We run epoxy potting and sealing stations in our customers' plants and are paid per good part, so stoppages and repairs are at our cost.
We need a floor-standing gantry machine that meters, mixes and lays two-part epoxy on work set on its table.

1. Volume and cost: 120 machines a year, at a build cost of EUR 14,000 or less.
2. Reach: at least 550 mm across and 500 mm front to back, over work up to 250 mm high. Freshly filled open housings must not spill.
3. Table: carries 500 N, with its top 750 to 950 mm above the floor.
4. Motion: 400 mm/s or more across the table. The bead's path repeats within 0.1 mm. The head carries 2 kg of hoses and attachments beyond its own mass.
5. Dosing: any ratio from 1:1 to 10:1 by volume, set at the controls, at 2 to 8 g/s.
6. Storage: 20 L of resin and 8 L of hardener, freed of air and kept warm. Heating surfaces run at up to 70 °C.
7. Pressure: the liquid lines must hold 16 bar. A mixer blocked by cured resin must not burst anything.
8. Supplies: single-phase 220 V, at most 2,000 W, and compressed air at 5 to 7 bar.
9. Space: at most 1,650 mm wide, 1,300 mm deep and 2,000 mm high. At most 350 kg, and two people must be able to roll it.
10. Emergency stop: takes power from motion and heat, shuts off the liquids and keeps the head from falling. We supply guarding and fume extraction.
11. Repair: our technicians change pumps, motors, filters and mixers on site, with wear parts from ordinary suppliers.
12. Maker: a sheet-metal and machining shop. Tooling for the whole machine may cost EUR 10,000, and two fitters assemble it.

# The design

**What has to move, and how hard**

1. I design for 3 m/s², which reaches 400 mm/s in 0.13 s. Estimated masses, still to be weighed, are 18 kg for the bridge, 9 kg for the saddle with Z, and 5.5 kg for the head. With the 2 kg payload, Y moves 34.5 kg, X 16.5 kg and Z 7.5 kg.

**Keeping filled housings still**

2. The table stands still and the bridge travels. A table moving at 3 m/s² would tilt the liquid by atan(3/9.81) = 17° and spill open housings.
3. The tanks stand in a deck to the right of the table, with their pumps below. On the bridge, 28 L of liquid (about 31 kg) would nearly double the moving mass. A welded divider separates this wet bay from the electrics.
4. The cabinet is welded from 50.8 × 1.6 mm steel tube. The table is 4.76 mm steel plate, and its widest clear field between tubes is 549 mm. A 500 N point load there sags it by about 0.0165 × 500 × 549² / 2.07×10⁶ = 1.2 mm, so bead height is taught with the work in place.

**Driving a wide bridge without racking**

5. The Y modules stand 940 mm apart, each with its own motor. With only the left side driven and guided, 0.01 mm of play over its guide blocks' 66 mm spacing becomes 0.12 mm at the far end of X. That alone exceeds the repeatability allowed.
6. All axes use 16 mm ball screws. A belt on an 18-tooth, 5 mm pitch pulley moves 90 mm a turn. At 0.5 N m it gives 2π × 0.5 / 0.09 = 35 N, while X needs 16.5 × 3 = 50 N.
7. The motors are closed-loop NEMA 23 steppers of 1.5 N m, chosen over servos for cost. I count on a third of that torque at speed and 90% screw efficiency. Before friction and screw inertia:
   - Y, 20 mm lead: the worse side needs (9 + 16.5 × 780/940) × 3 = 68 N and gets 141 N.
   - X, 20 mm lead: needs 50 N and gets 141 N.
   - Z, 10 mm lead: needs 7.5 × 12.8 = 96 N and gets 283 N. Its 1.5 N m brake has to hold 0.12 N m.
8. One aluminium channel section serves all four modules. Milled from solid bar, each would lose about 70% to swarf. At 480 bases a year an extrusion die is worth buying, and a second, smaller one makes the covers.
9. Each module has one size 15 rail with two blocks. The saddle, head and payload hang at most 140 mm ahead of the X rail on average. That puts 16.5 × 9.81 × 0.14 = 22.7 N m on it, or 22.7 / 2 / 0.015 = 757 N a block, against a rating of 11.4 kN.
10. The beam is a 101.6 × 15.9 mm aluminium bar. It bends only 0.03 mm, but it twists. The same load hangs up to 162 mm ahead of the beam's middle. Alone it would turn 0.0019 rad at midspan, which is 0.8 mm at the lowest nozzle. The X base, screwed on at eight points, stiffens it.
11. The left bridge shoe is dowelled. The right shoe and the Y bases have slots that give 1.5 mm either way, so the two rails need not match the beam exactly.

**Metering, mixing and shutting off**

12. Gear pumps of 6 and 2.4 cc a turn set the ratio by their speeds. Two piston pumps on one drive would need a change of parts for each ratio. At 16 bar the larger pump needs 1.6 × 6 / 2π = 1.5 N m, and its motor gives 4 N m.
13. Two needles shut upward against acetal seats. Each draws back π/4 × 5.96² × 4 = 0.11 ml as it shuts, which limits dripping. Seat bore and shank nearly balance: 16 bar opens with 3.7 N, against a 15 N closing spring.
14. The disposable mixer has a driven rotor. A static mixer stirs only by flow, which is weak at 2 g/s.
15. Against a cured mixer, a switch stops the pumps at 14 bar, and relief valves return liquid to the tanks at 16 bar.
16. The tanks are 304 stainless, rolled and welded, with flat lids sealed for vacuum. They vent through desiccant columns.

**Getting wires and hoses to the head**

17. The cables of the Z and mixer motors run through a Y chain and then an X chain; the X motor's needs only the first. The 54 mm bend radius is 7.7 times the thickest 7 mm cable. Hoses run in one sleeve, clipped behind the beam and at the head, so they don't pull on the valve's fittings.
18. The stop button drops a contactor that feeds the drives, heaters and vacuum pump. It also cuts the output board, so the Z brake engages and the needles shut.

**Making**

- Frame: sawn tube, welded, drilled in jigs and powder coated.
- Panels, doors, console and brackets: laser cut, folded where needed.
- Module bases, covers and posts: sawn from extrusion. Rail and bearing seats are milled in one set-up.
- Carriages, bearing blocks, saddle, head plate and valve blocks: milled 6061.
- Tank bottoms: spun. Rings, rims and lids: laser cut plate.
- Needles, glands, seats, mixer holder and spindle: turned.
- Bought: rails, screws, bearings, motors, drivers, pumps, cylinders, fittings, heaters, castors and mixers.

**Assembly and service**

1. Weld, drill and coat the frame. Fit castors and feet.
2. Fit electrics, pumps and air equipment while front and rear are open.
3. Fit table, deck and posts. Build each module on the bench.
4. Mount the Y modules and the bridge. Run the bridge end to end to set the right Y module parallel, and tighten it. Then mount X, saddle and Z.
5. Hang the valve. Fit the console, tanks, cables and hoses, then the doors and rear panel.

A pump or its motor unbolts from its lantern. Strainer meshes face a door or the rear panel. The mixer is changed with the head raised 100 mm.

**Check against the brief**

- Cost and tooling: not costed. Steppers, one shared module section and flat laser-cut parts serve them. Both have to be added up before the dies are ordered.
- Reach: met in plan, 618 × 600 mm against 550 × 500 mm, but missed over 250 mm work. The nozzle works from 6 to 306 mm above the table, and the Z module passes 284 mm above it. With the bridge forward, the hoses slope over the back of the table; their clearance above tall work is to be tested. Pulled straight, their middle would pass only 482 × 291 / 567 = 247 mm above the back of a 500 mm field, so a ring on the pole at the table's rear edge must hold them up at 300 mm. As the bridge comes forward, that ring would draw 300 + √(567² + 182²) − 482 = 413 mm of hose, and the loop under the table pays out 300. A longer loop has to be worked out, and a lip on the ring that doesn't kink the hoses.
- Spilling: met, the table doesn't move.
- Table height: met, 835 mm on castors and up to 869 mm on its feet, within 750 to 950 mm.
- Table load: to be tested, with the 1.2 mm sag.
- Speed: to be tested; 500 mm/s takes 1,500 rpm.
- Repeatability: to be tested, together with the beam's twist. How much twist the X base leaves, and how it springs at 3 m/s², has to be worked out first; if it is too much, a closed box section must replace the bar.
- Payload: to be tested; the drives have the force margins above.
- Ratio and output: to be tested. At 8 g/s and 1:1 the smaller pump turns at about 90 rpm, of 150 available.
- Storage: met, 25.6 and 9.6 L brimful for 20 and 8 L. Degassing and warming: to be tested.
- Pressure: to be tested, above all the disposable mixer tube.
- Power: met. Heaters and vacuum pump take 980 W and the supplies 700 / 0.85 = 824 W, 1,804 W in all. The supplies' assumed 85% efficiency could fall to 700 / 1,020 = 69% before this passed 2,000 W.
- Air: to be tested at 5 bar.
- Space: met, within 1,650 × 1,300 × 2,000 mm. Width is 1,462 mm, or about 1,495 mm with the hose loop at its far left, depth up to 1,157 mm with castor pedals turned out, and height under 1,900 mm with the head hung at its highest; the Z motor reaches 1,852 mm, or 1,886 mm on the feet.
- Mass: to be weighed, estimated at 260 kg. The four castors carry 150 kg each. Whether two people can roll it is to be tried with full tanks.
- Emergency stop: to be tested. Its one contactor could weld shut and leave the power on, so the risk assessment must settle whether a second goes in series.
- Repair: access is to be tested on the first machine. Ordinary wear parts: missed for the valve's needles, seats, glands and mixer spindle, which we make ourselves and must stock as spares. Will the buyer take these from us, or must a catalogue valve replace ours, at a price still to be found?
- Two fitters: to be tried on the first machine. The table weighs 41 kg; the welded frame's mass has to be worked out, to see whether fitting its castors takes a hoist.

Trade-offs I accept:

- The Z brake sits on the motor, so with a belt between motor and screw, a broken belt would let the head sink. The motor therefore stands above the Z screw and drives it through a coupling, as on X, which makes the machine 134 mm taller.
- The flush fittings are dead legs, so each flush needs a purge shot.
- The purge cup is loose and parked outside the nozzle's reach, so the operator places it. That will do only at an attended machine, so a question stays open: does the buyer leave machines unattended for longer than the resin takes to cure? Then the cup needs a holder within reach.
- Only cover strips and wipers protect the modules.
- The left and middle doors have no locks, so mains devices are finger-safe. Behind the right door there are also turning pump couplings and 70 °C heater mats, so that door's pull has a cam lock that only a key opens. Its cam turns in behind a steel tab welded to the frame.

**Hoses that hang too low**

The model that follows lacks the hose ring and the longer loop. They hold up its release, and so do the open questions about the valve's spares and the purge cup.

design.py (build123d, millimetres) builds the pieces and their assembly, and ends with product, the parts list, where each made piece names the folder of its shop programs. Its other words: bodies: what moves as one, the first standing still; joins: how the copies of a body hold; joints: a tree, each at 0 in the pose drawn; stops: copies that meet at the end of a range; couples: gears, screws, belts and cables; cables: drawn only; order: each copy with the way it comes from, and how far; show: about six seconds of the product at work; carries: the load of its use; yearly: how many are made in a year; spec: the ratings, loads, sizes and flows of such a product; drives: what moves each axis; tools: tool points with their payload. Part 1 of 6:

FILE: design.py
"""Two-part epoxy dispensing gantry: cabinet, four ball screw modules, A/B valve with dynamic mixer, tanks, pumps and controls."""
import math
from collections import defaultdict, namedtuple
from contextlib import contextmanager

from build123d import *


# ---------------------------------------------------------------- sizes
# Stock gauges
SKIN, SHEET, STOUT, THICK, PLATE, SLAB, PAD = 1.21, 1.52, 1.9, 3.04, 4.76, 6.35, 7.94
SEAM = 0.2  # play at a welded seam
RELIEF = 0.3  # between a bend zone and the edge beside it
G14, G12, G2 = 13.16, 20.96, 59.61  # ISO 228 pipe threads G1/4, G1/2 and G2

# Cabinet
WIDTH, DEPTH, HEIGHT, BASE_Z = 1400, 1050, 700, 130
TOP_Z = BASE_Z + HEIGHT
TUBE, TUBE_WALL, TUBE_R = 50.8, 1.6, 4
RIVET_HOLE, RIVET_HEAD, RIVET_THREAD, CLINCH_HOLE = 7, 9, (4.5, 10), {3: 4.2, 4: 5.4}  # nuts in tube walls and sheet
BAY_H, BAY_D = HEIGHT - 2 * TUBE, DEPTH - 2 * TUBE
DOOR_W, DOOR_GAP, RETURN = 472, 2.4, 20
DOOR_H = BAY_H - 2 * DOOR_GAP
MULLION_X = TUBE + 2 * DOOR_W + 3 * DOOR_GAP
NARROW_W = WIDTH - MULLION_X - 2 * TUBE - 2 * DOOR_GAP
PIVOT_IN, PIVOT_Y, PIVOT_HOLE, DOOR_SWING = 18, 10, 6.5, 132  # concealed pivots
PIVOT_X = (TUBE + DOOR_GAP + PIVOT_IN, MULLION_X - DOOR_GAP - PIVOT_IN, WIDTH - TUBE - DOOR_GAP - PIVOT_IN)
DOORS = list(zip(("left door", "middle door", "right door"), PIVOT_X, (1, -1, -1), (DOOR_W, DOOR_W, NARROW_W)))
PULL_W, PULL_H, PULL_IN, PULL_CUT = 42, 113, 57, (35, 102)
STRIKE, CATCH_IN, CATCH_Y, CATCH_PITCH = (40, 14), 50, 29, 34  # magnetic catches
LOCK_UP, LOCK_L, CAM_L, KEEPER = 32, 30, 45, (30, 40)  # the right door's lock, above the middle of its pull
CATCH_X = [x + hand * (wide - PIVOT_IN - CATCH_IN) for _, x, hand, wide in DOORS]
DIVIDER_X, BEARER_X = 1020, (225, 825)
CROSS_X = (TUBE / 2, *BEARER_X, DIVIDER_X + TUBE / 2, WIDTH - TUBE / 2)
POST_BEARER, POST_BEARER_X = (80, 40), {"Left": (TUBE, BEARER_X[0] - TUBE / 2), "Right": (BEARER_X[1] + TUBE / 2, DIVIDER_X)}  # channels between the top tubes
FLOOR_Z = BASE_Z + TUBE + SHEET
STAY, STAY_Y, STAY_H = 25.4, 300, BAY_H - SHEET  # uprights of the backplate
DIVIDER_PORTS, PORT_D = [(130, 700), (955, 600), (250, 300)], 58  # (y, z) of the cable and hose ways
PAD_X, PAD_Y = (12, 262), (12, 102)
CASTOR_X, CASTOR_Y, CASTOR_BOLTS, CASTOR_TURN = 200, 57, (80, 60), 30
CASTOR_H, WHEEL_D, TRAIL = BASE_Z - PAD, 100, 40
FOOT_X, FOOT_Y, FOOT_LIFT = 61, 62, 38  # the feet are wound up for moving
FOOT_H, FOOT_GUIDE, WELD_NUT_H = 164, 16.5, 13  # the stud fills its nut and the pad above it until the castors hang 34 clear
REAR_IN, REAR_SCREW_IN = 20, 32
REAR_SCREW_X = [90 + 305 * k for k in range(5)]
FAN_AT, FAN_PITCH, VENT_AT, GLAND_AT, AIR_AT = (330, 660), 105, (700, 280), (110, 260), (1120, 260)  # (x, z) on the rear panel
WET_VENT_AT, EXHAUST_AT = [(1280, 240), (1280, 720)], [(898, 317), (1170, 432)]  # the vacuum pump and the solvent pot blow off to the shop's extraction
TABLE_W, TABLE_Z, TABLE_IN = 1050, TOP_Z + PLATE, 20
TABLE_ROW = [TABLE_IN + k * (TABLE_W - 2 * TABLE_IN) / 3 for k in range(4)]
HOSE_AT, LEAD_AT, LEAD_D = (526, 955), [(85, 885), (955, 885)], 32
POLE_AT, POLE_D, POLE_HOLE, POLE_L, POLE_BASE = (518, DEPTH - TUBE / 2), 23.812, 24, 843, (54, 36, 20)
POLE_SUNK = 60  # through the table and both walls of the rear rail
POLE_CLAMP_X = -20
POLE_SLIT, POLE_BOLTS = 5, [(19, -10), (19, 10)]
CUP_AT = (63, 172)
FIXTURE_X, FIXTURE_Y = (113, 927), (155, 285, 415)

# Console
CONSOLE_X, CONSOLE_D, CONSOLE_H, KNEE, SLOPE = 1052, 290, 311, 101, 46
CONSOLE_W = WIDTH - CONSOLE_X
BROW = (CONSOLE_H - KNEE) / math.tan(math.radians(SLOPE))
CHEEK_IN, CHEEK_FEET, CHEEK_BACK = 9.5, (75, 240), (40, 260)  # screws in the cheeks' flanges
CONSOLE_FLOOR_Z, CONSOLE_FLOOR_Y, CONSOLE_LEADS = TOP_Z - TUBE_R - SHEET, CONSOLE_D + 20, (1140, 190)
SCREEN_AT, SCREEN, SCREEN_CUT = (125, 201), (204, 145), (192, 138)
METER_AT, METER_CUT = [(54 + 80 * k, 65) for k in range(4)], 45.3  # IEC 61554, 48 x 48; the last two are knock-outs
BUTTON_AT, STOP_AT = [(260, 257), (306, 257), (260, 199), (306, 199), (306, 141)], (260, 141)
BUTTON_HOLE, DEVICE_HOLE = 19.3, 22.4  # IEC 60947-5-1
RECESS_AT, RECESS = (127, 51), (168, 60, 18)
SOCKET_X, BUZZER_X, POWER_X = -57, -10, 49
SOCKET_PITCH, SOCKET_SHELL, SOCKET_CUT = 25, (19.3, 10.7), (20, 11.4)  # D-sub 9, IEC 60807-3

# Tank deck, tanks and pumps
DECK_Y = CONSOLE_D + 6
DECK_SCREW_X, DECK_SCREW_Y, DECK_PORT, RETURN_PORT = (1061, 1380), (320, 660, 940), (1100, 690), (1290, 655)
Tank = namedtuple("Tank", "x y d sunk heated stem dryer gauge vacuum level spill filler handle")  # the places on the lid are measured from the tank's axis
TANKS = {"A": Tank(1210, 470, 260, 255, 90, 380, (100, -42), (30, 18), (-75, 65), (-85, -35), (75, 70), (0, -85), (-30, 10)),
         "B": Tank(1250, 820, 190, 115, 50, 280, (72, -10), (-24, -32), (-42, -68), (48, 52), (45, -62), (-42, 42), (18, -10))}
TANK_RISE, RING_W, RING_BOLT, BOSS_D, BOSS_L, BOSS_NECK = 208, 25, 16, 34, 18, 28
MAT_T, MAT_ABOVE, MAT_PAD, DECK_PLAY = 2.5, 5, (40, 12, 30), 7  # each mat ends 9 below the middle of its float; the pad holds thermostat, fuse and leads
FILLER_BORE, FILLER_H, HANDLE_D, HANDLE_SPAN, HANDLE_H, HANDLE_R = 53, 24, 7.938, 96, 34, 16
LID_CORD, LID_RING_OVER, GROOVE_W, GROOVE_DEEP = 3.5, 6, 4.763, 2.8  # the O-ring is squeezed 20% and fills 72%
SUCTION_BORE, SUCTION_D, SUCTION_L, SUCTION_Z = 17.6, 25, {"A": 110, "B": 260}, 40
DISH_FLAT, DISH_SLOPE, DISH_SKIRT, DISH_R = 28, 15, 20, 12
FLUSH_AT, FLUSH_PITCH = (1165, 990), 126
LANTERN, LANTERN_R, LANTERN_AHEAD, LANTERN_FEET = (100, 76.2, 101.6), 9.5, 73, (70, 32)
NEMA34, NEMA34_PILOT, PUMP_BOLTS, PUMP_PILOT = 69.6, 73, 60, 40
SOLENOID_AT, REGULATOR_AT = [(750 + 50 * k, 420) for k in range(4)], (930, 280)  # (y, z) on the divider: needle A, needle B, solvent, purge air
TRAP_AT, FLUSH_BLOCK_AT = [(560, 380), (650, 380)], (770, 280)

# Backplate: each device's middle and its two screws
BACKPLATE, BACKPLATE_AT = (700, 520), (sum(BEARER_X) / 2, 490)
DRIVER_AT, DRIVER_EARS = [(-250 + 50 * k, 170) for k in range(7)], [(0, -56), (0, 56)]
CONTROLLER_AT, CONTROLLER_EARS = (232, 150), [(-95, 0), (95, 0)]
DRIVE_SUPPLY_AT, DRIVE_SUPPLY_EARS = (-210, -20), [(-113, 0), (113, 0)]
LOGIC_SUPPLY_AT, LOGIC_SUPPLY_EARS = (10, -20), [(-70, 0), (70, 0)]
DRIVE_SUPPLY, LOGIC_SUPPLY = (115, 50), (97, 30)
RELAY_AT, RELAY_EARS = [(110, -180), (180, -180), (40, -180)], [(0, -23.8), (0, 23.8)]  # heater A, heater B, vacuum pump
DIN_AT, DIN_L, DIN_EARS = (-130, -180), 280, [(-130, 0), (130, 0)]
BOARD_AT, BOARD, BOARD_PITCH, BOARD_LIFT = (210, -20), (100, 70, 1.6), (90, 60), 12 - STOUT
BOARD_INLET, BOARD_INPUTS, BOARD_OUTPUTS = (-29, 29), (3, 29), [(-28 + 14 * k, -29) for k in range(5)]
EARTH_AT = (-325, -150)
EARTH_BAR_AT, EARTH_BAR_EARS, EARTH_WAYS, EARTH_PITCH = (275, -180), [(-60, 0), (60, 0)], 16, 6.5

# Posts
POST, POST_L, POST_SLOTS, POST_PLATE, POST_PLATE_T = 80, 269, 40, 100, 12
POST_X, POST_Y = (50, 990), (265, 800)
SEAT_Z = TABLE_Z + POST_L + 2 * POST_PLATE_T

# Linear module: x across, y up from its seat, z along from the screw's shoulder
MODULE_W, MODULE_H, FLOOR_T, WALL_T, WALL_H = 100, 61, 8, 6, 38
HALF = MODULE_W / 2
COVER_HALF, COVER_FLAT, COVER_T, COVER_SCREWS = 38, 30, 2, 28
CARRIAGE_L, CARRIAGE_H, WING, WING_UNDER, DECK_TOP = 130, 65, 10, 40, 51
WING_X, WING_ROW = HALF - WING / 2, (-52.5, -17.5, 17.5, 52.5)
DOWEL_D, DOWEL_L = 4, 10  # ISO 2338, one in each wing
RAIL_X, RAIL_H, RAIL_PITCH, GUIDE_H, GUIDE_AT, GUIDE_BOLTS = -22.5, 15, 60, 28, 33, 26  # size 15 profile rail
RAIL_W, RAIL_SUNK, LEDGE_H, SEAT_PLAY, SEAT_STOCK = 15, 1.2, 4, 0.05, 0.5  # the rail's groove and the ledges that place the bearing blocks are milled in one set-up
GUIDE_TOP = FLOOR_T - RAIL_SUNK + GUIDE_H
SCREW_X, SCREW_Y, SCREW_D, SCREW_STUB, NUT_D, NUT_PCD, NUT_FLANGE = 15, 31, 16, -52, 28, 38, 10
HOUSING_X, HOUSING_UNDER = (-4.5, 36), 11
BLOCK_HALF, BLOCK_BOLTS, BEARING_W, NIP, SHOULDER, TAIL_T = 43, 74, 8, 0.2, 4, 12
FIXED_FACE = NIP - 2 * BEARING_W
FIXED_MID = SHOULDER / 2 - BEARING_W
RETAINER, RETAINER_BOLTS, BUFFER_AT, BUFFER_D, BUFFER_L = 42, 31, (-24, 44), 20, 18
STOP_D, STOP_L, STOP_POSTS = 15, 12, {"X": (15, 45), "Z": (0, 25), "Y": (0, 0)}  # hard buffers on posts, at the drive end and the tail
NEMA23, NEMA23_PILOT, MOTOR_L, BRAKE_L, SHAFT_D, SHAFT_L = 47.14, 38.1, 66, 36, 8, 21
BELT_PITCH, PULLEY_TEETH, BELT_SPAN, PULLEY_AT = 5, 18, 80, -54  # HTD 5M, 250 long; the pulleys' hubs lie toward the motor
BELT_SLIDE = (-2, 9)  # of the motor: outward to tighten the belt, inward to loop it over the flanges
DROP_W, DROP, STANDOFF_L, STANDOFF_AT = 104, 84, 25, [(-30, 40), (-30, -62)]
X_PLATE_T, CAP_SCREW_Y, END_SCREW_Y = 10, 19, (8, 32)
SWITCH_AT, SWITCH_Y, SWITCH_PITCH, FLAG_Z, FLAG_SCREWS, FLAG_Y = 70, 17, 19, (-62, -8), (-42, -28), 55
Module = namedtuple("Module", "start tail lead at mounts")  # base's drive end, tail block, lead, carriage as drawn, fixing screws
Y_ZERO, X_ZERO, Z_ZERO = 1007, 112, 1656  # where each screw's shoulder lies
MODULES = {"Y": Module(-28, 774, 20, 89, [Y_ZERO - y for y in POST_Y]),
           "X": Module(-66, 840, 20, 281, [40, 190, 500, 800]),
           "Z": Module(-66, 520, 10, 339, [262, 512])}
MOUNT_X = (-6, 34)
TRIM, MOUNT_RECESS = 3, (12, 2.5)  # slots in the Y bases and the right shoe take up 1.5 either way
SIDE_GROOVES, SPARE_SWITCH_AT = [(7, 1.5, 0.6), (28, 2, 1.5)], 766  # height, width, depth; the screws for a second switch stand in the upper one
Y_RANGE, X_RANGE, Z_RANGE = (-600, 0), (-183, 435), (-77, 223)  # 2 further on, except at the top of Z, the hard buffers meet, with the valve 8 or more from a Y module and the nozzle 4 over the table

# Bridge, saddle and chains
BRIDGE_Y, HEAD_X, HEAD_Z = Y_ZERO - MODULES["Y"].at, X_ZERO + MODULES["X"].at, Z_ZERO - MODULES["Z"].at
SHOE_L, SHOE_Y, SHOE_T, SHOE_BOLTS, SHOE_OVER = 340, (-40, 60), 10, (-20, 70, 170, 270), {1: 2, -1: 4}
BEAM_L, BEAM_H, BEAM_T, BEAM_Y = 1040, 101.6, 15.875, 940
BEAM_Z = SEAT_Z + CARRIAGE_H + SHOE_T
BEAM_TOP = BEAM_Z + BEAM_H
X_AXIS_Z = BEAM_TOP - HALF
SADDLE_T, SADDLE_Y, SADDLE_EAR = 12, (-120, 165), (61, 55)
Z_SEAT_Y = BEAM_Y - CARRIAGE_H - SADDLE_T
HEAD_PLATE_W, HEAD_PLATE_Y, HEAD_PLATE_T = 108, (-227, 71), 10
HEAD_SPARE_ROW, HEAD_TAPS = [WING_ROW[0] - 35 * k for k in (1, 2, 3)], [(-28, 10), (28, 10)]  # the spare holes hang the plate higher, for tall work
HEAD_DOWEL_ROW = [y - WING_ROW[0] for y in (WING_ROW[0], *HEAD_SPARE_ROW)]  # a pair of dowel holes in the back for each height
HEAD_MID_Y = Z_SEAT_Y - CARRIAGE_H - HEAD_PLATE_T / 2
BUNDLE_D, CLIP_W, CLIP_RISE, CLIP_REACH, CLIP_T = 28, 12, 16.5, 24, 2  # DIN 3016
HOSE_STAY_BOLTS, HOSE_STAY_TOP, HOSE_STAY_CLIP = (35, 64), 96, -113  # from the middle of the Z carriage
HOSE_SHELF_X, HOSE_SHELF, HOSE_SHELF_Z = (60, 470), (66, 34), BEAM_TOP - 4
HOSE_SHELF_BOLTS, HOSE_SHELF_DROP, HOSE_SHELF_CLIP = (90, 255, 420), 24, (450, 56)
CHAIN_H, CHAIN_R, CHAIN_PITCH, CHAIN_TONGUE, CHAIN_BOLTS = 18, 54, 25, 3, (8, 22)
X_CHAIN_W, X_CHAIN_Y, X_CHAIN_FIXED, X_CHAIN_BEND, X_CHAIN_MOVING = 42, 938, 236, 692, 385
Y_CHAIN_W, Y_CHAIN_X, Y_CHAIN_FIXED, Y_CHAIN_BEND, Y_CHAIN_MOVING = 52, -28, 680, 540, 966
X_LINKS, Y_LINKS = (10, 3), (5, 2)  # that stay straight at the fixed and the moving end
TRAY_X, TRAY_Y, TRAY_Z, TRAY_H, TRAY_TIES = (-62, 10), (250, 850), 1048, 26, [(-46, 276), (-22, 276)]
TRAY_BOLT_Y, TRAY_BOLT_H = (POST_Y[0] + POST_SLOTS / 2, POST_Y[1] - POST_SLOTS / 2, POST_Y[1] + POST_SLOTS / 2), 16
X_SHELF_Z, Y_SHELF_Z, SHELF_LEG, SHELF_DROP = BEAM_TOP + 2 * CHAIN_R, BEAM_Z + 13, 42, 30
X_SHELF_BOLTS, Y_SHELF_BOLTS = (-25, 15), (12, 36)

# Valve: from the mixer's axis on the manifold's underside
VALVE_W, VALVE_Y, VALVE_H, VALVE_Z, MANIFOLD_H = 70, (-56, 24), 94, 1116, 22
BODY_UNDER = MANIFOLD_H  # metal on metal
MIXER_Y = Z_SEAT_Y - CARRIAGE_H - HEAD_PLATE_T - VALVE_Y[1]
NEEDLE_AT, NEEDLE_D, NEEDLE_TOP, NEEDLE_STUD, NEEDLE_STROKE = [(17.25, -38.5), (-17.25, -38.5)], 5.96, 84, 7, 4
NEEDLE_LEAD_IN = (0.4, 1.5)  # across and along: the shoulder opens the lip of the seal at 15 degrees
POPPET_D, POPPET_UNDER, POPPET_SLOT, WAIST_D, WAIST_CONE = 7.8, 18.5, (1.587, 1.2), 3.5, (39.5, 42.5)  # a needle shuts upward, and so draws 0.11 ml back from the nozzle
SEAT_D, SEAT_BORE, SEAT_H, CHAMBER_D, INLET_Z = 12, 6.2, 4, 8, 36  # seat and shank all but balance: 16 bar opens with 4 N against a 15 N spring
PACKING_D, PACKING_FLOOR, SEAL_W = 10, 44, 4
GLAND_THREAD, GLAND_HEAD, GLAND_SEAT, GLAND_THREAD_L, GLAND_SLOT = 14, (16, 5), 68, 8.5, (2.381, 2.5)
WINDOW, WINDOW_Z = (7, 21, 13), 79
VALVE_BOLTS = [(x, z) for x in (-29, 29) for z in (6, 16, 64)]
MANIFOLD_BOLTS = [(-21, 14), (21, 14), (-21, -18), (21, -18), (0, -50)]
POCKET_X, POCKET_W, POCKET_DEEP = 10, 10, 8.5  # from under each needle inward to its channel
CHANNEL_X, CHANNEL_Z, PLUG_L, OUTLET_X = 8.5, 16.5, 16, 7.5
VALVE_CORD, VALVE_GROOVE_W, VALVE_GROOVE_DEEP, POCKET_RING_X, POCKET_RING = 1.8, 2.381, 1.35, 14.4, 22  # the O-rings are squeezed 25% and fill 79%
BELL_D, BELL_BORE, BELL_SEAT = 25, 19, 11
BELL_ROOF = BELL_SEAT + VALVE_GROOVE_DEEP
SPINDLE_SEAL_D, SPINDLE_WAY, BUSH_D, BUSH_Z = 9, 7, 10, (19, 35)  # the seal lies flush with the bell's roof, and the bush centres the manifold
WEEP_W, WEEP_DEEP, WEEP_Y = 4, 5, 18  # what passes the seal drips out beside the holder
CYLINDER, CYLINDER_BOLTS, CYLINDER_PORTS, PISTON_STOP = (34, 34, 49.5), [(-12, -12), (12, 12)], (12, 38), 16
MOUNT, MOUNT_SEAT, MOUNT_BOLTS, NEMA17, NEMA17_PILOT = (62, 42, 56), 44, [(26, 13), (-26, -13)], 31, 22
SPINDLE_D, SPINDLE_Z, SPINDLE_CONE, SPINDLE_FLAT = 5, (1, 124), (9.5, 11), 10
HOLDER_THREAD, HOLDER_TOP, COLLAR_D, COLLAR_Z, SLEEVE_D, SLEEVE_Z, HOLDER_BORE = 27, 8, 32, (-15, -2), 21, (-78, -25), 13.5
HOLDER_NOSE, HOLDER_FLATS = 6.4, 30
TIP_Z = -198

UP, DOWN, LEFT, RIGHT, FRONT, BACK = (0, 0, 1), (0, 0, -1), (-1, 0, 0), (1, 0, 0), (0, -1, 0), (0, 1, 0)
ORIGIN, CUT = (0, 0, 0), Mode.SUBTRACT

# ---------------------------------------------------------------- holes
PITCH = {3: 0.5, 4: 0.7, 5: 0.8, 6: 1, 8: 1.25, 16: 2, GLAND_THREAD: 1.5, HOLDER_THREAD: 1.5, G14: 1.337, G12: 1.814, G2: 2.309}
TAP_DRILL = {3: 2.5, 4: 3.3, 5: 4.2, 6: 5, 8: 6.8, GLAND_THREAD: 12.5, HOLDER_THREAD: 25.5, G14: 11.8, G12: 19.05}
CLEARANCE = {3: 3.4, 4: 4.5, 5: 5.5, 6: 6.6, 8: 9}  # ISO 273, medium
COUNTERBORE = {3: 6.5, 4: 8, 5: 9.5, 6: 11}
Holes = namedtuple("Holes", "spots way d depth end thread threaded sink bore bored fit", defaults=("through", 0, 0, 0, 0, 0, False))


def tapped(m, spots, way, depth, end="through"):
    """Threads of that depth. A blind one ends in the drill's "point" or "flat", 2.5 pitches deeper."""
    return Holes(spots, way, TAP_DRILL[m], depth if end == "through" else depth + round(2.5 * PITCH[m], 1), end, m, depth)


def clear(m, spots, way, depth, bored=0, sunk=False):
    """Clearance holes, plain, counterbored so deep, or countersunk for ISO 10642."""
    return Holes(spots, way, CLEARANCE[m], depth, sink=2.24 * m * sunk, bore=COUNTERBORE[m] if bored else 0, bored=bored)


def dowel_holes(spots, way, play=0.02):
    """Reamed, blind, for half of a dowel's length."""
    return Holes(spots, way, DOWEL_D + play, DOWEL_L / 2 + 1, "flat", fit=True)


def grid(wide, high=None, about=(0, 0)):
    return [(about[0] + i * wide / 2, about[1] + j * (high or wide) / 2) for i, j in ((-1, -1), (1, -1), (1, 1), (-1, 1))]


def level(points, z, about=(0, 0)):
    return [(about[0] + x, about[1] + y, z) for x, y in points]


def pair(pitch, about=0):
    return about - pitch / 2, about + pitch / 2


def rivet_holes(spots, way):
    """For countersunk M5 rivet nuts in a tube's wall."""
    return Holes(spots, way, RIVET_HOLE, TUBE_WALL, sink=RIVET_HEAD)


def wall_nuts(points, way=DOWN):
    """In the top or bottom wall of a frame tube."""
    return rivet_holes(level(points, -way[2] * TUBE / 2), way)


def ring_bolts(tank, about=(0, 0)):
    return grid((tank.d + 2 * RING_BOLT) / math.sqrt(2), about=about)


MID = TUBE / 2  # a frame tube's origin lies on its centre line, level with the cabinet's left side or front
POST_BOLTS = [p for x in POST_X for y in POST_Y for p in grid(POST_SLOTS, about=(x, y))]
PIVOT_SPOTS = [(x, PIVOT_Y - MID) for x in PIVOT_X]
RAIL_HOLES = {
    "top front": [wall_nuts([(x, TABLE_IN - MID) for x in TABLE_ROW]), wall_nuts(PIVOT_SPOTS, UP),
                  Holes(level([(x, CATCH_Y - MID) for c in CATCH_X for x in pair(CATCH_PITCH, c)], -MID), UP, 2.3, TUBE_WALL)],
    "bottom front": [wall_nuts(PIVOT_SPOTS)],
    "top rear": [wall_nuts([(x, MID - TABLE_IN) for x in TABLE_ROW]), clear(6, level(POLE_BOLTS, MID, (POLE_AT[0], POLE_AT[1] - DEPTH + MID)), DOWN, TUBE_WALL),
                 rivet_holes([(x, MID, MID - REAR_SCREW_IN) for x in REAR_SCREW_X], FRONT), Holes([(POLE_AT[0], 0, MID)], DOWN, POLE_HOLE, TUBE)],
    "bottom rear": [rivet_holes([(x, MID, REAR_SCREW_IN - MID) for x in REAR_SCREW_X], FRONT)]}
OVER_TUBE = [(x - MID, y) for x, y in POST_BOLTS if x < TUBE]
CROSS_HOLES = {
    "plain": [],
    "left": [wall_nuts([(TABLE_IN - MID, y) for y in TABLE_ROW[1:3]]), clear(8, level(OVER_TUBE, MID), DOWN, TUBE_WALL), Holes(level(OVER_TUBE, -MID), UP, 16, TUBE_WALL)],
    "middle": [wall_nuts([(x - CROSS_X[3], y) for x, row in ((TABLE_ROW[3], TABLE_ROW[1:3]), (DECK_SCREW_X[0], DECK_SCREW_Y), (CONSOLE_X + CHEEK_IN, CHEEK_FEET)) for y in row])],
    "right": [wall_nuts([(x - CROSS_X[4], y) for x, row in ((DECK_SCREW_X[1], DECK_SCREW_Y), (WIDTH - CHEEK_IN, CHEEK_FEET)) for y in row])]}
BACKPLATE_ROW = (-235, 60, 235)
STAY_HOLES = [rivet_holes([(0, -STAY / 2, BACKPLATE_AT[1] - FLOOR_Z + z) for z in BACKPLATE_ROW], BACK)]
TABLE_SCREWS = clear(5, level([(x, y) for i, x in enumerate(TABLE_ROW) for j, y in enumerate(TABLE_ROW) if {i, j} & {0, 3}], PLATE), DOWN, PLATE, sunk=True)
TABLE_HOLES = [TABLE_SCREWS, tapped(5, level(POLE_BOLTS, PLATE, POLE_AT) + [(x, y, PLATE) for x in FIXTURE_X for y in FIXTURE_Y], DOWN, PLATE)]
DECK_SCREWS = clear(5, level([(x, y) for x in DECK_SCREW_X for y in DECK_SCREW_Y], PLATE), DOWN, PLATE, sunk=True)
FLUSH_EARS = [(x, 0) for x in pair(FLUSH_PITCH)]
DECK_HOLES = [DECK_SCREWS, tapped(5, level(FLUSH_EARS, PLATE, FLUSH_AT), DOWN, PLATE)]
DEVICES = [*((at, DRIVER_EARS) for at in DRIVER_AT), *((at, RELAY_EARS) for at in RELAY_AT), (CONTROLLER_AT, CONTROLLER_EARS),
           (DRIVE_SUPPLY_AT, DRIVE_SUPPLY_EARS), (LOGIC_SUPPLY_AT, LOGIC_SUPPLY_EARS), (DIN_AT, DIN_EARS), (EARTH_BAR_AT, EARTH_BAR_EARS), (EARTH_AT, [(0, 0)])]
BACKPLATE_NUTS = [p for at, ears in DEVICES for p in level(ears, 0, at)]
BACKPLATE_SCREWS = [(x - BACKPLATE_AT[0], y) for x in BEARER_X for y in BACKPLATE_ROW]
SOLENOID_EARS, BRACKET_EARS = [(-16, -15), (16, -15)], [(-28, -16), (28, -16)]
DIVIDER_DEVICES = [*(("Needle solenoid valve" if k < 2 else "Flush solenoid valve", at, SOLENOID_EARS) for k, at in enumerate(SOLENOID_AT)),
                   ("Filter regulator", REGULATOR_AT, BRACKET_EARS), ("Flush block", FLUSH_BLOCK_AT, BRACKET_EARS), *(("Vacuum trap", at, BRACKET_EARS) for at in TRAP_AT)]
DIVIDER_NUTS = [p for _, at, ears in DIVIDER_DEVICES for p in level(ears, 0, at)]
VACUUM_AT, VACUUM_FEET, VACUUM_PORTS = (920, 700), (100, 120), (0, -22)  # inlet and exhaust
FLOOR_BOLTS = [*(p for t in TANKS.values() for p in grid(*LANTERN_FEET, (t.x, t.y - LANTERN_AHEAD))), *grid(*VACUUM_FEET, VACUUM_AT)]
LANTERN_HOLES = [tapped(6, [(x, -LANTERN[1] / 2, z) for x, z in grid(NEMA34)], BACK, SLAB), tapped(6, [(x, LANTERN[1] / 2, z) for x, z in grid(PUMP_BOLTS)], FRONT, SLAB),
                 tapped(6, level(grid(*LANTERN_FEET), -LANTERN[2] / 2), UP, SLAB)]
LANTERN_BORES = [Holes([(0, -LANTERN[1] / 2, 0)], BACK, NEMA34_PILOT + 0.1, SLAB), Holes([(0, LANTERN[1] / 2, 0)], FRONT, PUMP_PILOT + 0.1, SLAB)]
POST_HOLES = [Holes(level(grid(POST_SLOTS), z), way, TAP_DRILL[8], 28, "flat", 8, 24) for z, way in ((0, UP), (POST_L, DOWN))]
FOOT_PLATE_HOLES = [clear(8, level(grid(POST_SLOTS), POST_PLATE_T), DOWN, POST_PLATE_T)]
CAP_PLATE_HOLES = [clear(8, level(grid(POST_SLOTS), POST_PLATE_T), DOWN, POST_PLATE_T, sunk=True), tapped(6, [(x, 0, POST_PLATE_T) for x in MOUNT_X], DOWN, POST_PLATE_T)]
POLE_BASE_HOLES = [clear(5, level(POLE_BOLTS, POLE_BASE[2]), DOWN, POLE_BASE[2], bored=5.5),
                   clear(5, [(POLE_CLAMP_X, -POLE_BASE[1] / 2, POLE_BASE[2] / 2)], BACK, (POLE_BASE[1] - POLE_SLIT) / 2, bored=5.5),
                   tapped(5, [(POLE_CLAMP_X, POLE_BASE[1] / 2, POLE_BASE[2] / 2)], FRONT, (POLE_BASE[1] - POLE_SLIT) / 2)]
POLE_SOCKET = Holes([(0, 0, POLE_BASE[2])], DOWN, 23.85, POLE_BASE[2])


def pad_holes(hand):
    return [tapped(8, level(grid(*CASTOR_BOLTS, (hand * CASTOR_X, CASTOR_Y)), PAD), DOWN, PAD)]


def bearer_holes(side):
    start, end = POST_BEARER_X[side]
    return [clear(8, [(x, y, 0) for at in POST_X for x, y in grid(POST_SLOTS, about=(at, 0)) if start < x < end], DOWN, PLATE)]


def ring_holes(tank):
    return [tapped(6, level(ring_bolts(tank), PAD), DOWN, PAD)]


def lid_holes(tank):
    return [tapped(G14, level([tank.dryer, tank.gauge, tank.vacuum, tank.level, tank.spill], SLAB), DOWN, SLAB)]


def rail_span(module):
    return SHOULDER + 6, module.tail - 6


def rail_row(module):
    start, end = rail_span(module)
    count = int((end - start - 16) // RAIL_PITCH) + 1
    return [(start + end) / 2 + RAIL_PITCH * (k - (count - 1) / 2) for k in range(count)]


WALLS_X = pair(MODULE_W - WALL_T)
END_SCREWS, CAP_SCREWS = [(x, y) for x in WALLS_X for y in END_SCREW_Y], [(x, CAP_SCREW_Y) for x in WALLS_X]


def mount_holes(module):
    spots = [(x, FLOOR_T, z) for z in module.mounts for x in MOUNT_X]
    if module is MODULES["Y"]:
        return Holes(spots, FRONT, CLEARANCE[6], FLOOR_T, bore=MOUNT_RECESS[0], bored=MOUNT_RECESS[1])
    return clear(6, spots, FRONT, FLOOR_T, sunk=True)


SPARE_SWITCH_HOLES = tapped(3, [(HALF, SIDE_GROOVES[1][0], z) for z in pair(SWITCH_PITCH, SPARE_SWITCH_AT)], LEFT, WALL_T)


def base_holes(module):
    return {**({"spare switch": SPARE_SWITCH_HOLES} if module is MODULES["Y"] else {"mount": mount_holes(module)}),
            "blocks": clear(5, [(x, 0, z) for z in (FIXED_MID, module.tail + TAIL_T / 2) for x in pair(BLOCK_BOLTS)], BACK, FLOOR_T, sunk=True),
            "rail": tapped(4, [(RAIL_X, FLOOR_T - RAIL_SUNK, z) for z in rail_row(module)], FRONT, FLOOR_T - RAIL_SUNK),
            "drive end": tapped(3, level(END_SCREWS, module.start), UP, 7, "point"),
            "tail end": tapped(3, level(CAP_SCREWS, module.tail + TAIL_T), DOWN, 7, "point"),
            "switch": tapped(3, [(HALF, SWITCH_Y, z) for z in pair(SWITCH_PITCH, SWITCH_AT)], LEFT, WALL_T)}


def cover_holes(module):
    return clear(4, [(x, MODULE_H, z) for z in (FIXED_MID, module.tail + TAIL_T / 2) for x in pair(COVER_SCREWS)], FRONT, COVER_T)


def block_holes(middle):
    """A bearing block's threads for the base and the cover."""
    return [tapped(5, [(x, FLOOR_T, middle) for x in pair(BLOCK_BOLTS)], BACK, 10, "point"),
            tapped(4, [(x, MODULE_H - COVER_T, middle) for x in pair(COVER_SCREWS)], FRONT, 7.5, "point")]


SCREW_AT = (SCREW_X, SCREW_Y)
FIXED_BLOCK_HOLES = [*block_holes(FIXED_MID), tapped(4, [(*BUFFER_AT, SHOULDER)], DOWN, 9.5, "point"), tapped(4, level(grid(RETAINER_BOLTS), FIXED_FACE, SCREW_AT), UP, 10, "point")]
FIXED_BORES = [Holes([(*SCREW_AT, FIXED_FACE)], UP, 23, SHOULDER - FIXED_FACE), Holes([(*SCREW_AT, FIXED_FACE)], UP, 28, -FIXED_FACE, "flat", fit=True)]
TAIL_BLOCK_HOLES = [*block_holes(TAIL_T / 2), tapped(4, [(*BUFFER_AT, 0)], UP, TAIL_T)]
TAIL_BORES = [Holes([(*SCREW_AT, 0)], UP, 22, TAIL_T), Holes([(*SCREW_AT, 0)], UP, 26, BEARING_W + 0.3, "flat", fit=True)]  # the bearing floats 0.3
NUT_BOLTS = grid(NUT_PCD / math.sqrt(2))
GUIDE_SCREWS = clear(4, [(x, DECK_TOP, z) for at in pair(2 * GUIDE_AT) for x, z in grid(GUIDE_BOLTS, about=(RAIL_X, at))], FRONT, DECK_TOP - GUIDE_TOP, bored=7 + RAIL_SUNK)
CARRIAGE_DOWELS = dowel_holes([(x, CARRIAGE_H, 0) for x in (-WING_X, WING_X)], FRONT, -0.02)
CARRIAGE_HOLES = [GUIDE_SCREWS, CARRIAGE_DOWELS, tapped(5, [(x, CARRIAGE_H, z) for x in (-WING_X, WING_X) for z in WING_ROW], FRONT, 12.5, "point"),
                  tapped(5, level(NUT_BOLTS, CARRIAGE_L / 2, SCREW_AT), DOWN, 11, "point"), tapped(3, [(HALF, FLAG_Y, z) for z in FLAG_SCREWS], LEFT, 7, "point")]
NUT_BORES = [Holes([(*SCREW_AT, CARRIAGE_L / 2)], DOWN, 19, CARRIAGE_L), Holes([(*SCREW_AT, CARRIAGE_L / 2)], DOWN, NUT_D + 0.5, 48, "flat")]
X_PLATE_HOLES = [clear(3, level(END_SCREWS, 0), UP, X_PLATE_T), tapped(4, level(grid(NEMA23), 0, SCREW_AT), UP, X_PLATE_T)]
X_PLATE_PILOT = Holes([(*SCREW_AT, 0)], UP, NEMA23_PILOT + 0.1, X_PLATE_T, fit=True)
DROP_HOLES = [clear(3, level(END_SCREWS, 0), UP, SLAB), tapped(3, level(STANDOFF_AT, 0), UP, SLAB)]
BEAM_MID = BEAM_Y + BEAM_T / 2
X_CHAIN_BOLT = BEAM_MID - X_CHAIN_Y


def shoe_holes(hand):
    return [clear(5, [(x, z, SHOE_T) for x in (-WING_X, WING_X) for z in (WING_ROW[1], WING_ROW[3])], DOWN, SHOE_T, bored=5.5),
            clear(6, [(hand * x, BEAM_MID - BRIDGE_Y, 0) for x in SHOE_BOLTS], UP, SHOE_T, sunk=True), dowel_holes([(x, 0, 0) for x in (-WING_X, WING_X)], UP)]


BEAM_HOLES = [tapped(6, [(X_ZERO + z, -BEAM_T / 2, BEAM_H / 2 - HALF + x) for z in MODULES["X"].mounts for x in MOUNT_X], BACK, BEAM_T),
              tapped(6, [(at + hand * x, 0, -BEAM_H / 2) for at, hand in zip(POST_X, (1, -1)) for x in SHOE_BOLTS], UP, 12, "point"),
              tapped(4, [(X_CHAIN_FIXED - x, 0, BEAM_H / 2) for x in CHAIN_BOLTS], DOWN, 8, "point"),
              tapped(4, [(x, BEAM_T / 2, Y_SHELF_Z + SHELF_DROP - BEAM_Z - BEAM_H / 2) for x in Y_SHELF_BOLTS], FRONT, 9, "point"),
              tapped(4, [(x, BEAM_T / 2, HOSE_SHELF_Z - HOSE_SHELF_DROP - BEAM_Z - BEAM_H / 2) for x in HOSE_SHELF_BOLTS], FRONT, 9, "point")]
SADDLE_HOLES = [clear(5, level(grid(2 * WING_ROW[3], 2 * WING_X), SADDLE_T), DOWN, SADDLE_T, bored=5.5), dowel_holes([(0, y, 0) for y in (-WING_X, WING_X)], UP),
                tapped(6, [(x, Z_ZERO - z - X_AXIS_Z, SADDLE_T) for z in MODULES["Z"].mounts for x in MOUNT_X], DOWN, SADDLE_T),
                tapped(4, [(x, X_SHELF_Z - SHELF_DROP - X_AXIS_Z, SADDLE_T) for x in X_SHELF_BOLTS], DOWN, SADDLE_T)]
HEAD_PLATE_HOLES = [clear(5, [(x, y, HEAD_PLATE_T) for x in (-WING_X, WING_X) for y in WING_ROW], DOWN, HEAD_PLATE_T, bored=5.5), dowel_holes([(x, y, 0) for x in (-WING_X, WING_X) for y in HEAD_DOWEL_ROW], UP),
                    tapped(4, level(VALVE_BOLTS, HEAD_PLATE_T, (0, VALVE_Z - HEAD_Z)) + level(HEAD_TAPS, HEAD_PLATE_T), DOWN, HEAD_PLATE_T),
                    clear(5, [(x, y, HEAD_PLATE_T) for x in (-WING_X, WING_X) for y in HEAD_SPARE_ROW], DOWN, HEAD_PLATE_T, bored=5.5)]
HEAD_EDGE_HOLES = [tapped(4, [(-HEAD_PLATE_W / 2, y, HEAD_PLATE_T / 2) for y in HOSE_STAY_BOLTS], RIGHT, 8.5, "point")]
HOSE_STAY_HOLES = [clear(4, [(-HEAD_PLATE_W / 2 - THICK, 0, z) for z in HOSE_STAY_BOLTS], RIGHT, THICK), clear(4, [(HOSE_STAY_CLIP, 0, HOSE_STAY_TOP)], DOWN, THICK)]
HOSE_SHELF_HOLES = [clear(4, [(x, THICK, -HOSE_SHELF_DROP) for x in HOSE_SHELF_BOLTS], FRONT, THICK), clear(4, [(*HOSE_SHELF_CLIP, 0)], DOWN, THICK)]


def valve_bolt_holes(low, high):
    """The long holes from front to back, drilled from both ends."""
    spots, half = [(x, z) for x, z in VALVE_BOLTS if low < z < high], (VALVE_Y[1] - VALVE_Y[0]) / 2
    return [clear(4, [(x, VALVE_Y[0], z) for x, z in spots], BACK, half, bored=7), clear(4, [(x, VALVE_Y[1], z) for x, z in spots], FRONT, half)]


CHANNELS = Holes([(x, VALVE_Y[1], CHANNEL_Z) for x in pair(2 * CHANNEL_X)], FRONT, TAP_DRILL[6], VALVE_Y[1] - NEEDLE_AT[0][1] - 2, "point", 6, PLUG_L + 4)
MANIFOLD_HOLES = [clear(4, level(MANIFOLD_BOLTS, 0), UP, MANIFOLD_H, bored=5), *valve_bolt_holes(0, MANIFOLD_H), CHANNELS,
                  Holes([ORIGIN], UP, TAP_DRILL[HOLDER_THREAD], BELL_SEAT, "flat", HOLDER_THREAD, HOLDER_NOSE + 2.3), Holes([ORIGIN], UP, BELL_BORE + 2 * VALVE_CORD, BELL_ROOF, "flat"),
                  Holes([ORIGIN], UP, SPINDLE_SEAL_D, BELL_ROOF + SEAL_W, "flat", fit=True),
                  Holes([(0, 0, MANIFOLD_H)], DOWN, SPINDLE_WAY, MANIFOLD_H - BELL_ROOF), Holes([(0, 0, MANIFOLD_H)], DOWN, BUSH_D + 0.07, MANIFOLD_H - BUSH_Z[0] + 0.5, "flat", fit=True),
                  Holes([(0, WEEP_Y, 0)], UP, 3, MANIFOLD_H - WEEP_DEEP)]
OUTLETS = Holes([(x, 0, BELL_ROOF) for x in pair(2 * OUTLET_X)], UP, 3, CHANNEL_Z - BELL_ROOF, "point")
GLAND_THREADS = tapped(GLAND_THREAD, level(NEEDLE_AT, GLAND_SEAT), DOWN, GLAND_THREAD_L + 2.5, "point")
VALVE_BODY_HOLES = [*valve_bolt_holes(BODY_UNDER, VALVE_H),
                    Holes(level(NEEDLE_AT, VALVE_H), DOWN, PACKING_D, VALVE_H - PACKING_FLOOR, "flat", fit=True), Holes(level(NEEDLE_AT, VALVE_H), DOWN, GLAND_HEAD[0] + 0.5, VALVE_H - GLAND_SEAT, "flat"),
                    Holes(level(NEEDLE_AT, BODY_UNDER), UP, CHAMBER_D, PACKING_FLOOR - BODY_UNDER), Holes(level(NEEDLE_AT, BODY_UNDER), UP, SEAT_D, SEAT_H, "flat", fit=True),
                    Holes([(0, 0, VALVE_H)], DOWN, SPINDLE_WAY, VALVE_H - BUSH_Z[1]), Holes([(0, 0, BODY_UNDER)], UP, BUSH_D, BUSH_Z[1] - BODY_UNDER, "flat", fit=True),
                    tapped(4, [p for at in NEEDLE_AT for p in level(CYLINDER_BOLTS, VALVE_H, at)] + level(MOUNT_BOLTS, VALVE_H), DOWN, 12, "point"),
                    tapped(4, level(MANIFOLD_BOLTS, BODY_UNDER), UP, 9.5, "point"),
                    *(holes for hand, way in ((1, LEFT), (-1, RIGHT)) for port in [[(hand * VALVE_W / 2, NEEDLE_AT[0][1], INLET_Z)]]
                      for holes in (tapped(G14, port, way, 8, "flat"), Holes(port, way, 5, VALVE_W / 2 - NEEDLE_AT[0][0] - 2, "point")))]
MOUNT_HOLES = [clear(3, level(grid(NEMA17), MOUNT[2]), DOWN, MOUNT[2] - MOUNT_SEAT), clear(4, level(MOUNT_BOLTS, MOUNT[2]), DOWN, MOUNT[2], bored=40),
               Holes(level(grid(NEMA17), 0), UP, COUNTERBORE[3], MOUNT_SEAT, "flat")]
MOUNT_BORE = Holes([(0, 0, MOUNT[2])], DOWN, NEMA17_PILOT + 0.1, MOUNT[2], fit=True)
LEAD_IN = 0.5


# ---------------------------------------------------------------- features
def profile(corners, mode=Mode.ADD):
    """Adds to the open sketch a polygon whose corners are (x, y) or (x, y, radius)."""
    face = Face(Wire.make_polygon([c[:2] for c in corners]))
    for radius in sorted({c[2] for c in corners if len(c) > 2}):
        face = face.fillet_2d(radius, [v for v in face.vertices() if any(c[2:] == (radius,) and math.dist(c[:2], (v.X, v.Y)) < 1e-6 for c in corners)])
    add(face, mode=mode)


def both_sides(corners):
    """A right half, completed by its mirror image."""
    return [*corners, *((-c[0], *c[1:]) for c in reversed(corners))]


def beside(points, by):
    """The polyline that runs so far to the left of the given one."""
    ways = [(Vector(b) - Vector(a)).normalized() for a, b in zip(points, points[1:])]
    shifts = [Vector(0, 0, 1).cross(a + b) * (by / (1 + a.dot(b))) for a, b in zip([ways[0], *ways], [*ways, ways[-1]])]
    return [(p[0] + s.X, p[1] + s.Y) for p, s in zip(points, shifts)]


def folded(points, t, radius=None):
    """The section of a sheet that lies to the left of the points, bent with an inside radius of one thickness unless another is given."""
    radius, other = radius or t, beside(points, t)
    left = [(Vector(b) - Vector(a)).cross(Vector(c) - Vector(b)).Z > 0 for a, b, c in zip(points, points[1:], points[2:])]
    near = [(*p, radius + t * turn) for p, turn in zip(points[1:], left)]
    far = [(*p, radius + t * (not turn)) for p, turn in zip(other[1:], left)]
    return [points[0], *near, points[-1], other[-1], *reversed(far), other[0]]


def circles(points, d, mode=CUT):
    with Locations(*points):
        Circle(d / 2, mode=mode)


def box(xs, ys, zs, mode=Mode.ADD):
    with Locations((sum(xs) / 2, sum(ys) / 2, sum(zs) / 2)):
        Box(abs(xs[1] - xs[0]), abs(ys[1] - ys[0]), abs(zs[1] - zs[0]), mode=mode)


def rod(d, start, end, at=ORIGIN, way=UP, mode=Mode.ADD):
    with Locations(Plane(at, z_dir=way).offset((start + end) / 2)):
        Cylinder(d / 2, abs(end - start), mode=mode)


def hexagon(across, start, end, at=ORIGIN, way=UP, mode=Mode.ADD):
    with BuildSketch(Plane(at, z_dir=way).offset(start)) as flats:
        RegularPolygon(across / 2, 6, major_radius=False)
    extrude(flats.sketch, amount=end - start, mode=mode)


def prism(corners, start, end, plane=Plane.XY, mode=Mode.ADD):
    with BuildSketch(plane.offset(start)) as section:
        profile(corners)
    extrude(section.sketch, amount=end - start, mode=mode)


def rounded(wide, high, radius, about=(0, 0)):
    return [(*p, radius) for p in grid(wide, high, about)]


def turned(corners, mode=Mode.ADD):
    """Revolves (radius, z) about the z axis."""
    with BuildSketch(Plane.XZ) as section:
        profile(corners)
    revolve(section.sketch, Axis.Z, mode=mode)


def drill(*patterns):
    """Cuts hole patterns into the open part; threads stand at their major diameter."""
    for h in patterns:
        r = h.d / 2
        if h.thread:
            wall = [(h.thread / 2, 0), (h.thread / 2, h.threaded)] + ([(r, h.threaded), (r, h.depth)] if h.depth > h.threaded else [])
        elif h.bore:
            wall = [(h.bore / 2, 0), (h.bore / 2, h.bored), (r, h.bored), (r, h.depth)]
        elif h.sink or h.fit:
            mouth = h.sink / 2 or r + LEAD_IN
            wall = [(mouth, 0), (r, mouth - r), (r, h.depth)]
        else:
            wall = [(r, 0), (r, h.depth)]
        with BuildPart(mode=Mode.PRIVATE) as tool:
            turned([(0, 0), *wall, (0, h.depth + (h.end == "point") * r / math.tan(math.radians(59)))])
        with Locations(*[Plane(spot, z_dir=h.way) for spot in h.spots]):
            add(tool.part, mode=CUT)


def trim_slots(holes):
    """Counterbored holes drawn out along x: the sketch and the depth of their recesses, and of the slots under these."""
    tiers = []
    for wide, top, deep in ((holes.bore, 0, holes.bored), (holes.d, holes.bored, holes.depth - holes.bored)):
        with BuildSketch(*[Plane(spot, RIGHT, -Vector(holes.way)).offset(-top) for spot in holes.spots], mode=Mode.PRIVATE) as slots:
            SlotCenterToCenter(TRIM, wide)
        tiers.append((slots.sketch, deep))
    return tiers


def pan(wide, high, deep, t, about=(0, 0)):
    """A sheet with its outer face on z = 0 and four returns folded up."""
    for plane, span, other, at, across in ((Plane.XZ, wide, high, about[0], -about[1]), (Plane.YZ, high, wide, about[1], about[0])):
        a, b = pair(span, at)
        prism(folded([(a, deep), (a, 0), (b, 0), (b, deep)], t), *pair(other - 4 * t - 2 * RELIEF, across), plane)


def square_tube(plane, start, end, side=TUBE):
    with BuildSketch(plane.offset(start)) as section:
        RectangleRounded(side, side, TUBE_R)
        RectangleRounded(side - 2 * TUBE_WALL, side - 2 * TUBE_WALL, TUBE_R - TUBE_WALL, mode=CUT)
    extrude(section.sketch, amount=end - start)


# ---------------------------------------------------------------- cabinet
def make_rail(which):
    """A long tube of the front or rear frame, mitred at both ends."""
    out = MID if which.startswith("top") else -MID
    with BuildPart() as rail:
        square_tube(Plane.YZ, 0, WIDTH)
        with BuildSketch(Plane.XZ):
            profile([(0, out), (TUBE, -out), (WIDTH - TUBE, -out), (WIDTH, out)])
        extrude(amount=TUBE, both=True, mode=Mode.INTERSECT)
        drill(*RAIL_HOLES[which])
    return rail.part


def make_upright():
    with BuildPart() as upright:
        square_tube(Plane.XY, 0, HEIGHT)
        with BuildSketch(Plane.XZ):
            profile([(-MID, 0), (MID, TUBE), (MID, HEIGHT - TUBE), (-MID, HEIGHT)])
        extrude(amount=TUBE, both=True, mode=Mode.INTERSECT)
    return upright.part


def make_mullion():
    with BuildPart() as mullion:
        square_tube(Plane.XY, 0, BAY_H)
    return mullion.part


def make_cross_tube(which):
    with BuildPart() as tube:
        square_tube(Plane.ZX, TUBE, DEPTH - TUBE)
        drill(*CROSS_HOLES[which])
    return tube.part


def make_post_bearer(side):
    """Lies under the table, and takes a post's screws into the frame"""
    with BuildPart() as bearer:
        with BuildSketch(Plane.YZ.offset(POST_BEARER_X[side][0])):
            profile(folded(both_sides([(POST_BEARER[0] / 2, -POST_BEARER[1]), (POST_BEARER[0] / 2, 0)]), PLATE))
        extrude(amount=POST_BEARER_X[side][1] - POST_BEARER_X[side][0])
        drill(*bearer_holes(side))
    return bearer.part


def make_stay():
    with BuildPart() as stay:
        square_tube(Plane.XY, 0, STAY_H, STAY)
        drill(*STAY_HOLES)
    return stay.part


def make_castor_pad(hand):
    with BuildPart() as pad:
        with BuildSketch():
            with Locations((hand * sum(PAD_X) / 2, sum(PAD_Y) / 2)):
                RectangleRounded(PAD_X[1] - PAD_X[0], PAD_Y[1] - PAD_Y[0], 6)
            circles([(hand * FOOT_X, FOOT_Y)], FOOT_GUIDE)
        extrude(amount=PAD)
        drill(*pad_holes(hand))
    return pad.part

def make_floor():
    with BuildPart() as floor:
        with BuildSketch():
            with Locations((WIDTH / 2, DEPTH / 2)):
                Rectangle(WIDTH - TUBE - 10, BAY_D - 2 * SEAM)
            circles(FLOOR_BOLTS, CLEARANCE[6])
            circles(grid(WIDTH - 2 * FOOT_X, DEPTH - 2 * FOOT_Y, (WIDTH / 2, DEPTH / 2)), 18)
        extrude(amount=SHEET)
    return floor.part


def make_divider():
    """Parts the wet bay from the electrics; x runs to the rear and y upward."""
    with BuildPart() as divider:
        with BuildSketch():
            with Locations((DEPTH / 2, FLOOR_Z)):
                Rectangle(BAY_D - 2 * SEAM, TOP_Z - POST_BEARER[1] - 1 - FLOOR_Z, align=(Align.CENTER, Align.MIN))
            circles(DIVIDER_PORTS, PORT_D)
            circles(DIVIDER_NUTS, CLINCH_HOLE[3])
        extrude(amount=SHEET)
    return divider.part


def make_console_floor():
    """Shuts the console's mains terminals off from the wet bay"""
    with BuildPart() as floor:
        with BuildSketch():
            with Locations((DIVIDER_X + TUBE, TUBE)):
                Rectangle(WIDTH - DIVIDER_X - 2 * TUBE, CONSOLE_FLOOR_Y - TUBE, align=Align.MIN)
            circles([CONSOLE_LEADS], PORT_D)
        extrude(amount=SHEET)
    return floor.part


def make_side_panel():
    with BuildPart() as panel:
        pan(BAY_D - SEAM, BAY_H - SEAM, RETURN, SKIN)
    return panel.part


def make_rear_panel():
    """x runs to the right and y upward."""
    with BuildPart() as panel:
        with BuildSketch():
            with Locations((WIDTH / 2, BASE_Z + HEIGHT / 2)):
                RectangleRounded(WIDTH - 2 * REAR_IN, HEIGHT - 2 * REAR_IN, 5)
            circles([(x, z) for x in REAR_SCREW_X for z in (BASE_Z + REAR_SCREW_IN, TOP_Z - REAR_SCREW_IN)], CLEARANCE[6])
            circles(grid(FAN_PITCH, about=FAN_AT), CLEARANCE[4])
            circles([GLAND_AT, AIR_AT, *EXHAUST_AT], 20.4)
            with Locations(FAN_AT, VENT_AT, *WET_VENT_AT), GridLocations(0, 11, 1, 9):
                SlotOverall(90, 6, mode=CUT)
        extrude(amount=SKIN)
    return panel.part


def make_table():
    with BuildPart() as table:
        with BuildSketch():
            RectangleRounded(TABLE_W, DEPTH, 3, align=Align.MIN)
            circles(POST_BOLTS, CLEARANCE[8])
            circles([HOSE_AT], PORT_D)
            circles([POLE_AT], POLE_HOLE + 1)
            circles(LEAD_AT, LEAD_D)
        extrude(amount=PLATE)
        drill(*TABLE_HOLES)
    return table.part


def make_deck():
    with BuildPart() as deck:
        with BuildSketch():
            with Locations((CONSOLE_X, DECK_Y)):
                RectangleRounded(CONSOLE_W, DEPTH - DECK_Y, 3, align=Align.MIN)
            for tank in TANKS.values():
                circles([tank[:2]], tank.d + 2 * DECK_PLAY)
                with Locations((tank.x, tank.y - tank.d / 2)):
                    RectangleRounded(MAT_PAD[0] + 2 * DECK_PLAY, 2 * (MAT_PAD[1] + DECK_PLAY), 5, mode=CUT)
                circles(ring_bolts(tank, tank[:2]), CLEARANCE[6])
            circles([DECK_PORT, RETURN_PORT], LEAD_D)
        extrude(amount=PLATE)
        drill(*DECK_HOLES)
    return deck.part


def make_door(wide):
    """Its face lies on z = 0, its pivots at -x."""
    with BuildPart() as door:
        pan(wide, DOOR_H, RETURN, SKIN)
        with BuildSketch(), Locations((wide / 2 - PULL_IN, 0)):
            Rectangle(*PULL_CUT)
        extrude(amount=SKIN, mode=CUT)
        rod(PIVOT_HOLE, -DOOR_H, DOOR_H, (PIVOT_IN - wide / 2, 0, PIVOT_Y), BACK, CUT)
    return door.part


def make_pivot_plate():
    """Doubles a door's return at its pivot"""
    with BuildPart() as plate:
        with BuildSketch():
            RectangleRounded(28, 15, 1)
            Circle(PIVOT_HOLE / 2, mode=CUT)
        extrude(amount=THICK)
    return plate.part


def make_strike():
    with BuildPart() as strike:
        with BuildSketch():
            Rectangle(*STRIKE)
        extrude(amount=SHEET)
    return strike.part


def make_lock_keeper():
    """On the front mullion; the lock's cam turns in behind it."""
    with BuildPart() as keeper:
        with BuildSketch():
            Rectangle(*KEEPER)
        extrude(amount=THICK)
    return keeper.part


def make_backplate():
    with BuildPart() as plate:
        with BuildSketch():
            RectangleRounded(*BACKPLATE, 5)
            circles(BACKPLATE_SCREWS, CLEARANCE[5])
            circles(BACKPLATE_NUTS, CLINCH_HOLE[4])
            circles(grid(*BOARD_PITCH, BOARD_AT), CLINCH_HOLE[3])
        extrude(amount=STOUT)
    return plate.part


def make_output_board():
    with BuildPart() as board:
        with BuildSketch():
            Rectangle(*BOARD[:2])
            circles(grid(*BOARD_PITCH), 3.2)
        extrude(amount=BOARD[2])
    return board.part


def make_pole():
    with BuildPart() as pole:
        with BuildSketch():
            Circle(POLE_D / 2)
        extrude(amount=POLE_L)
    return pole.part
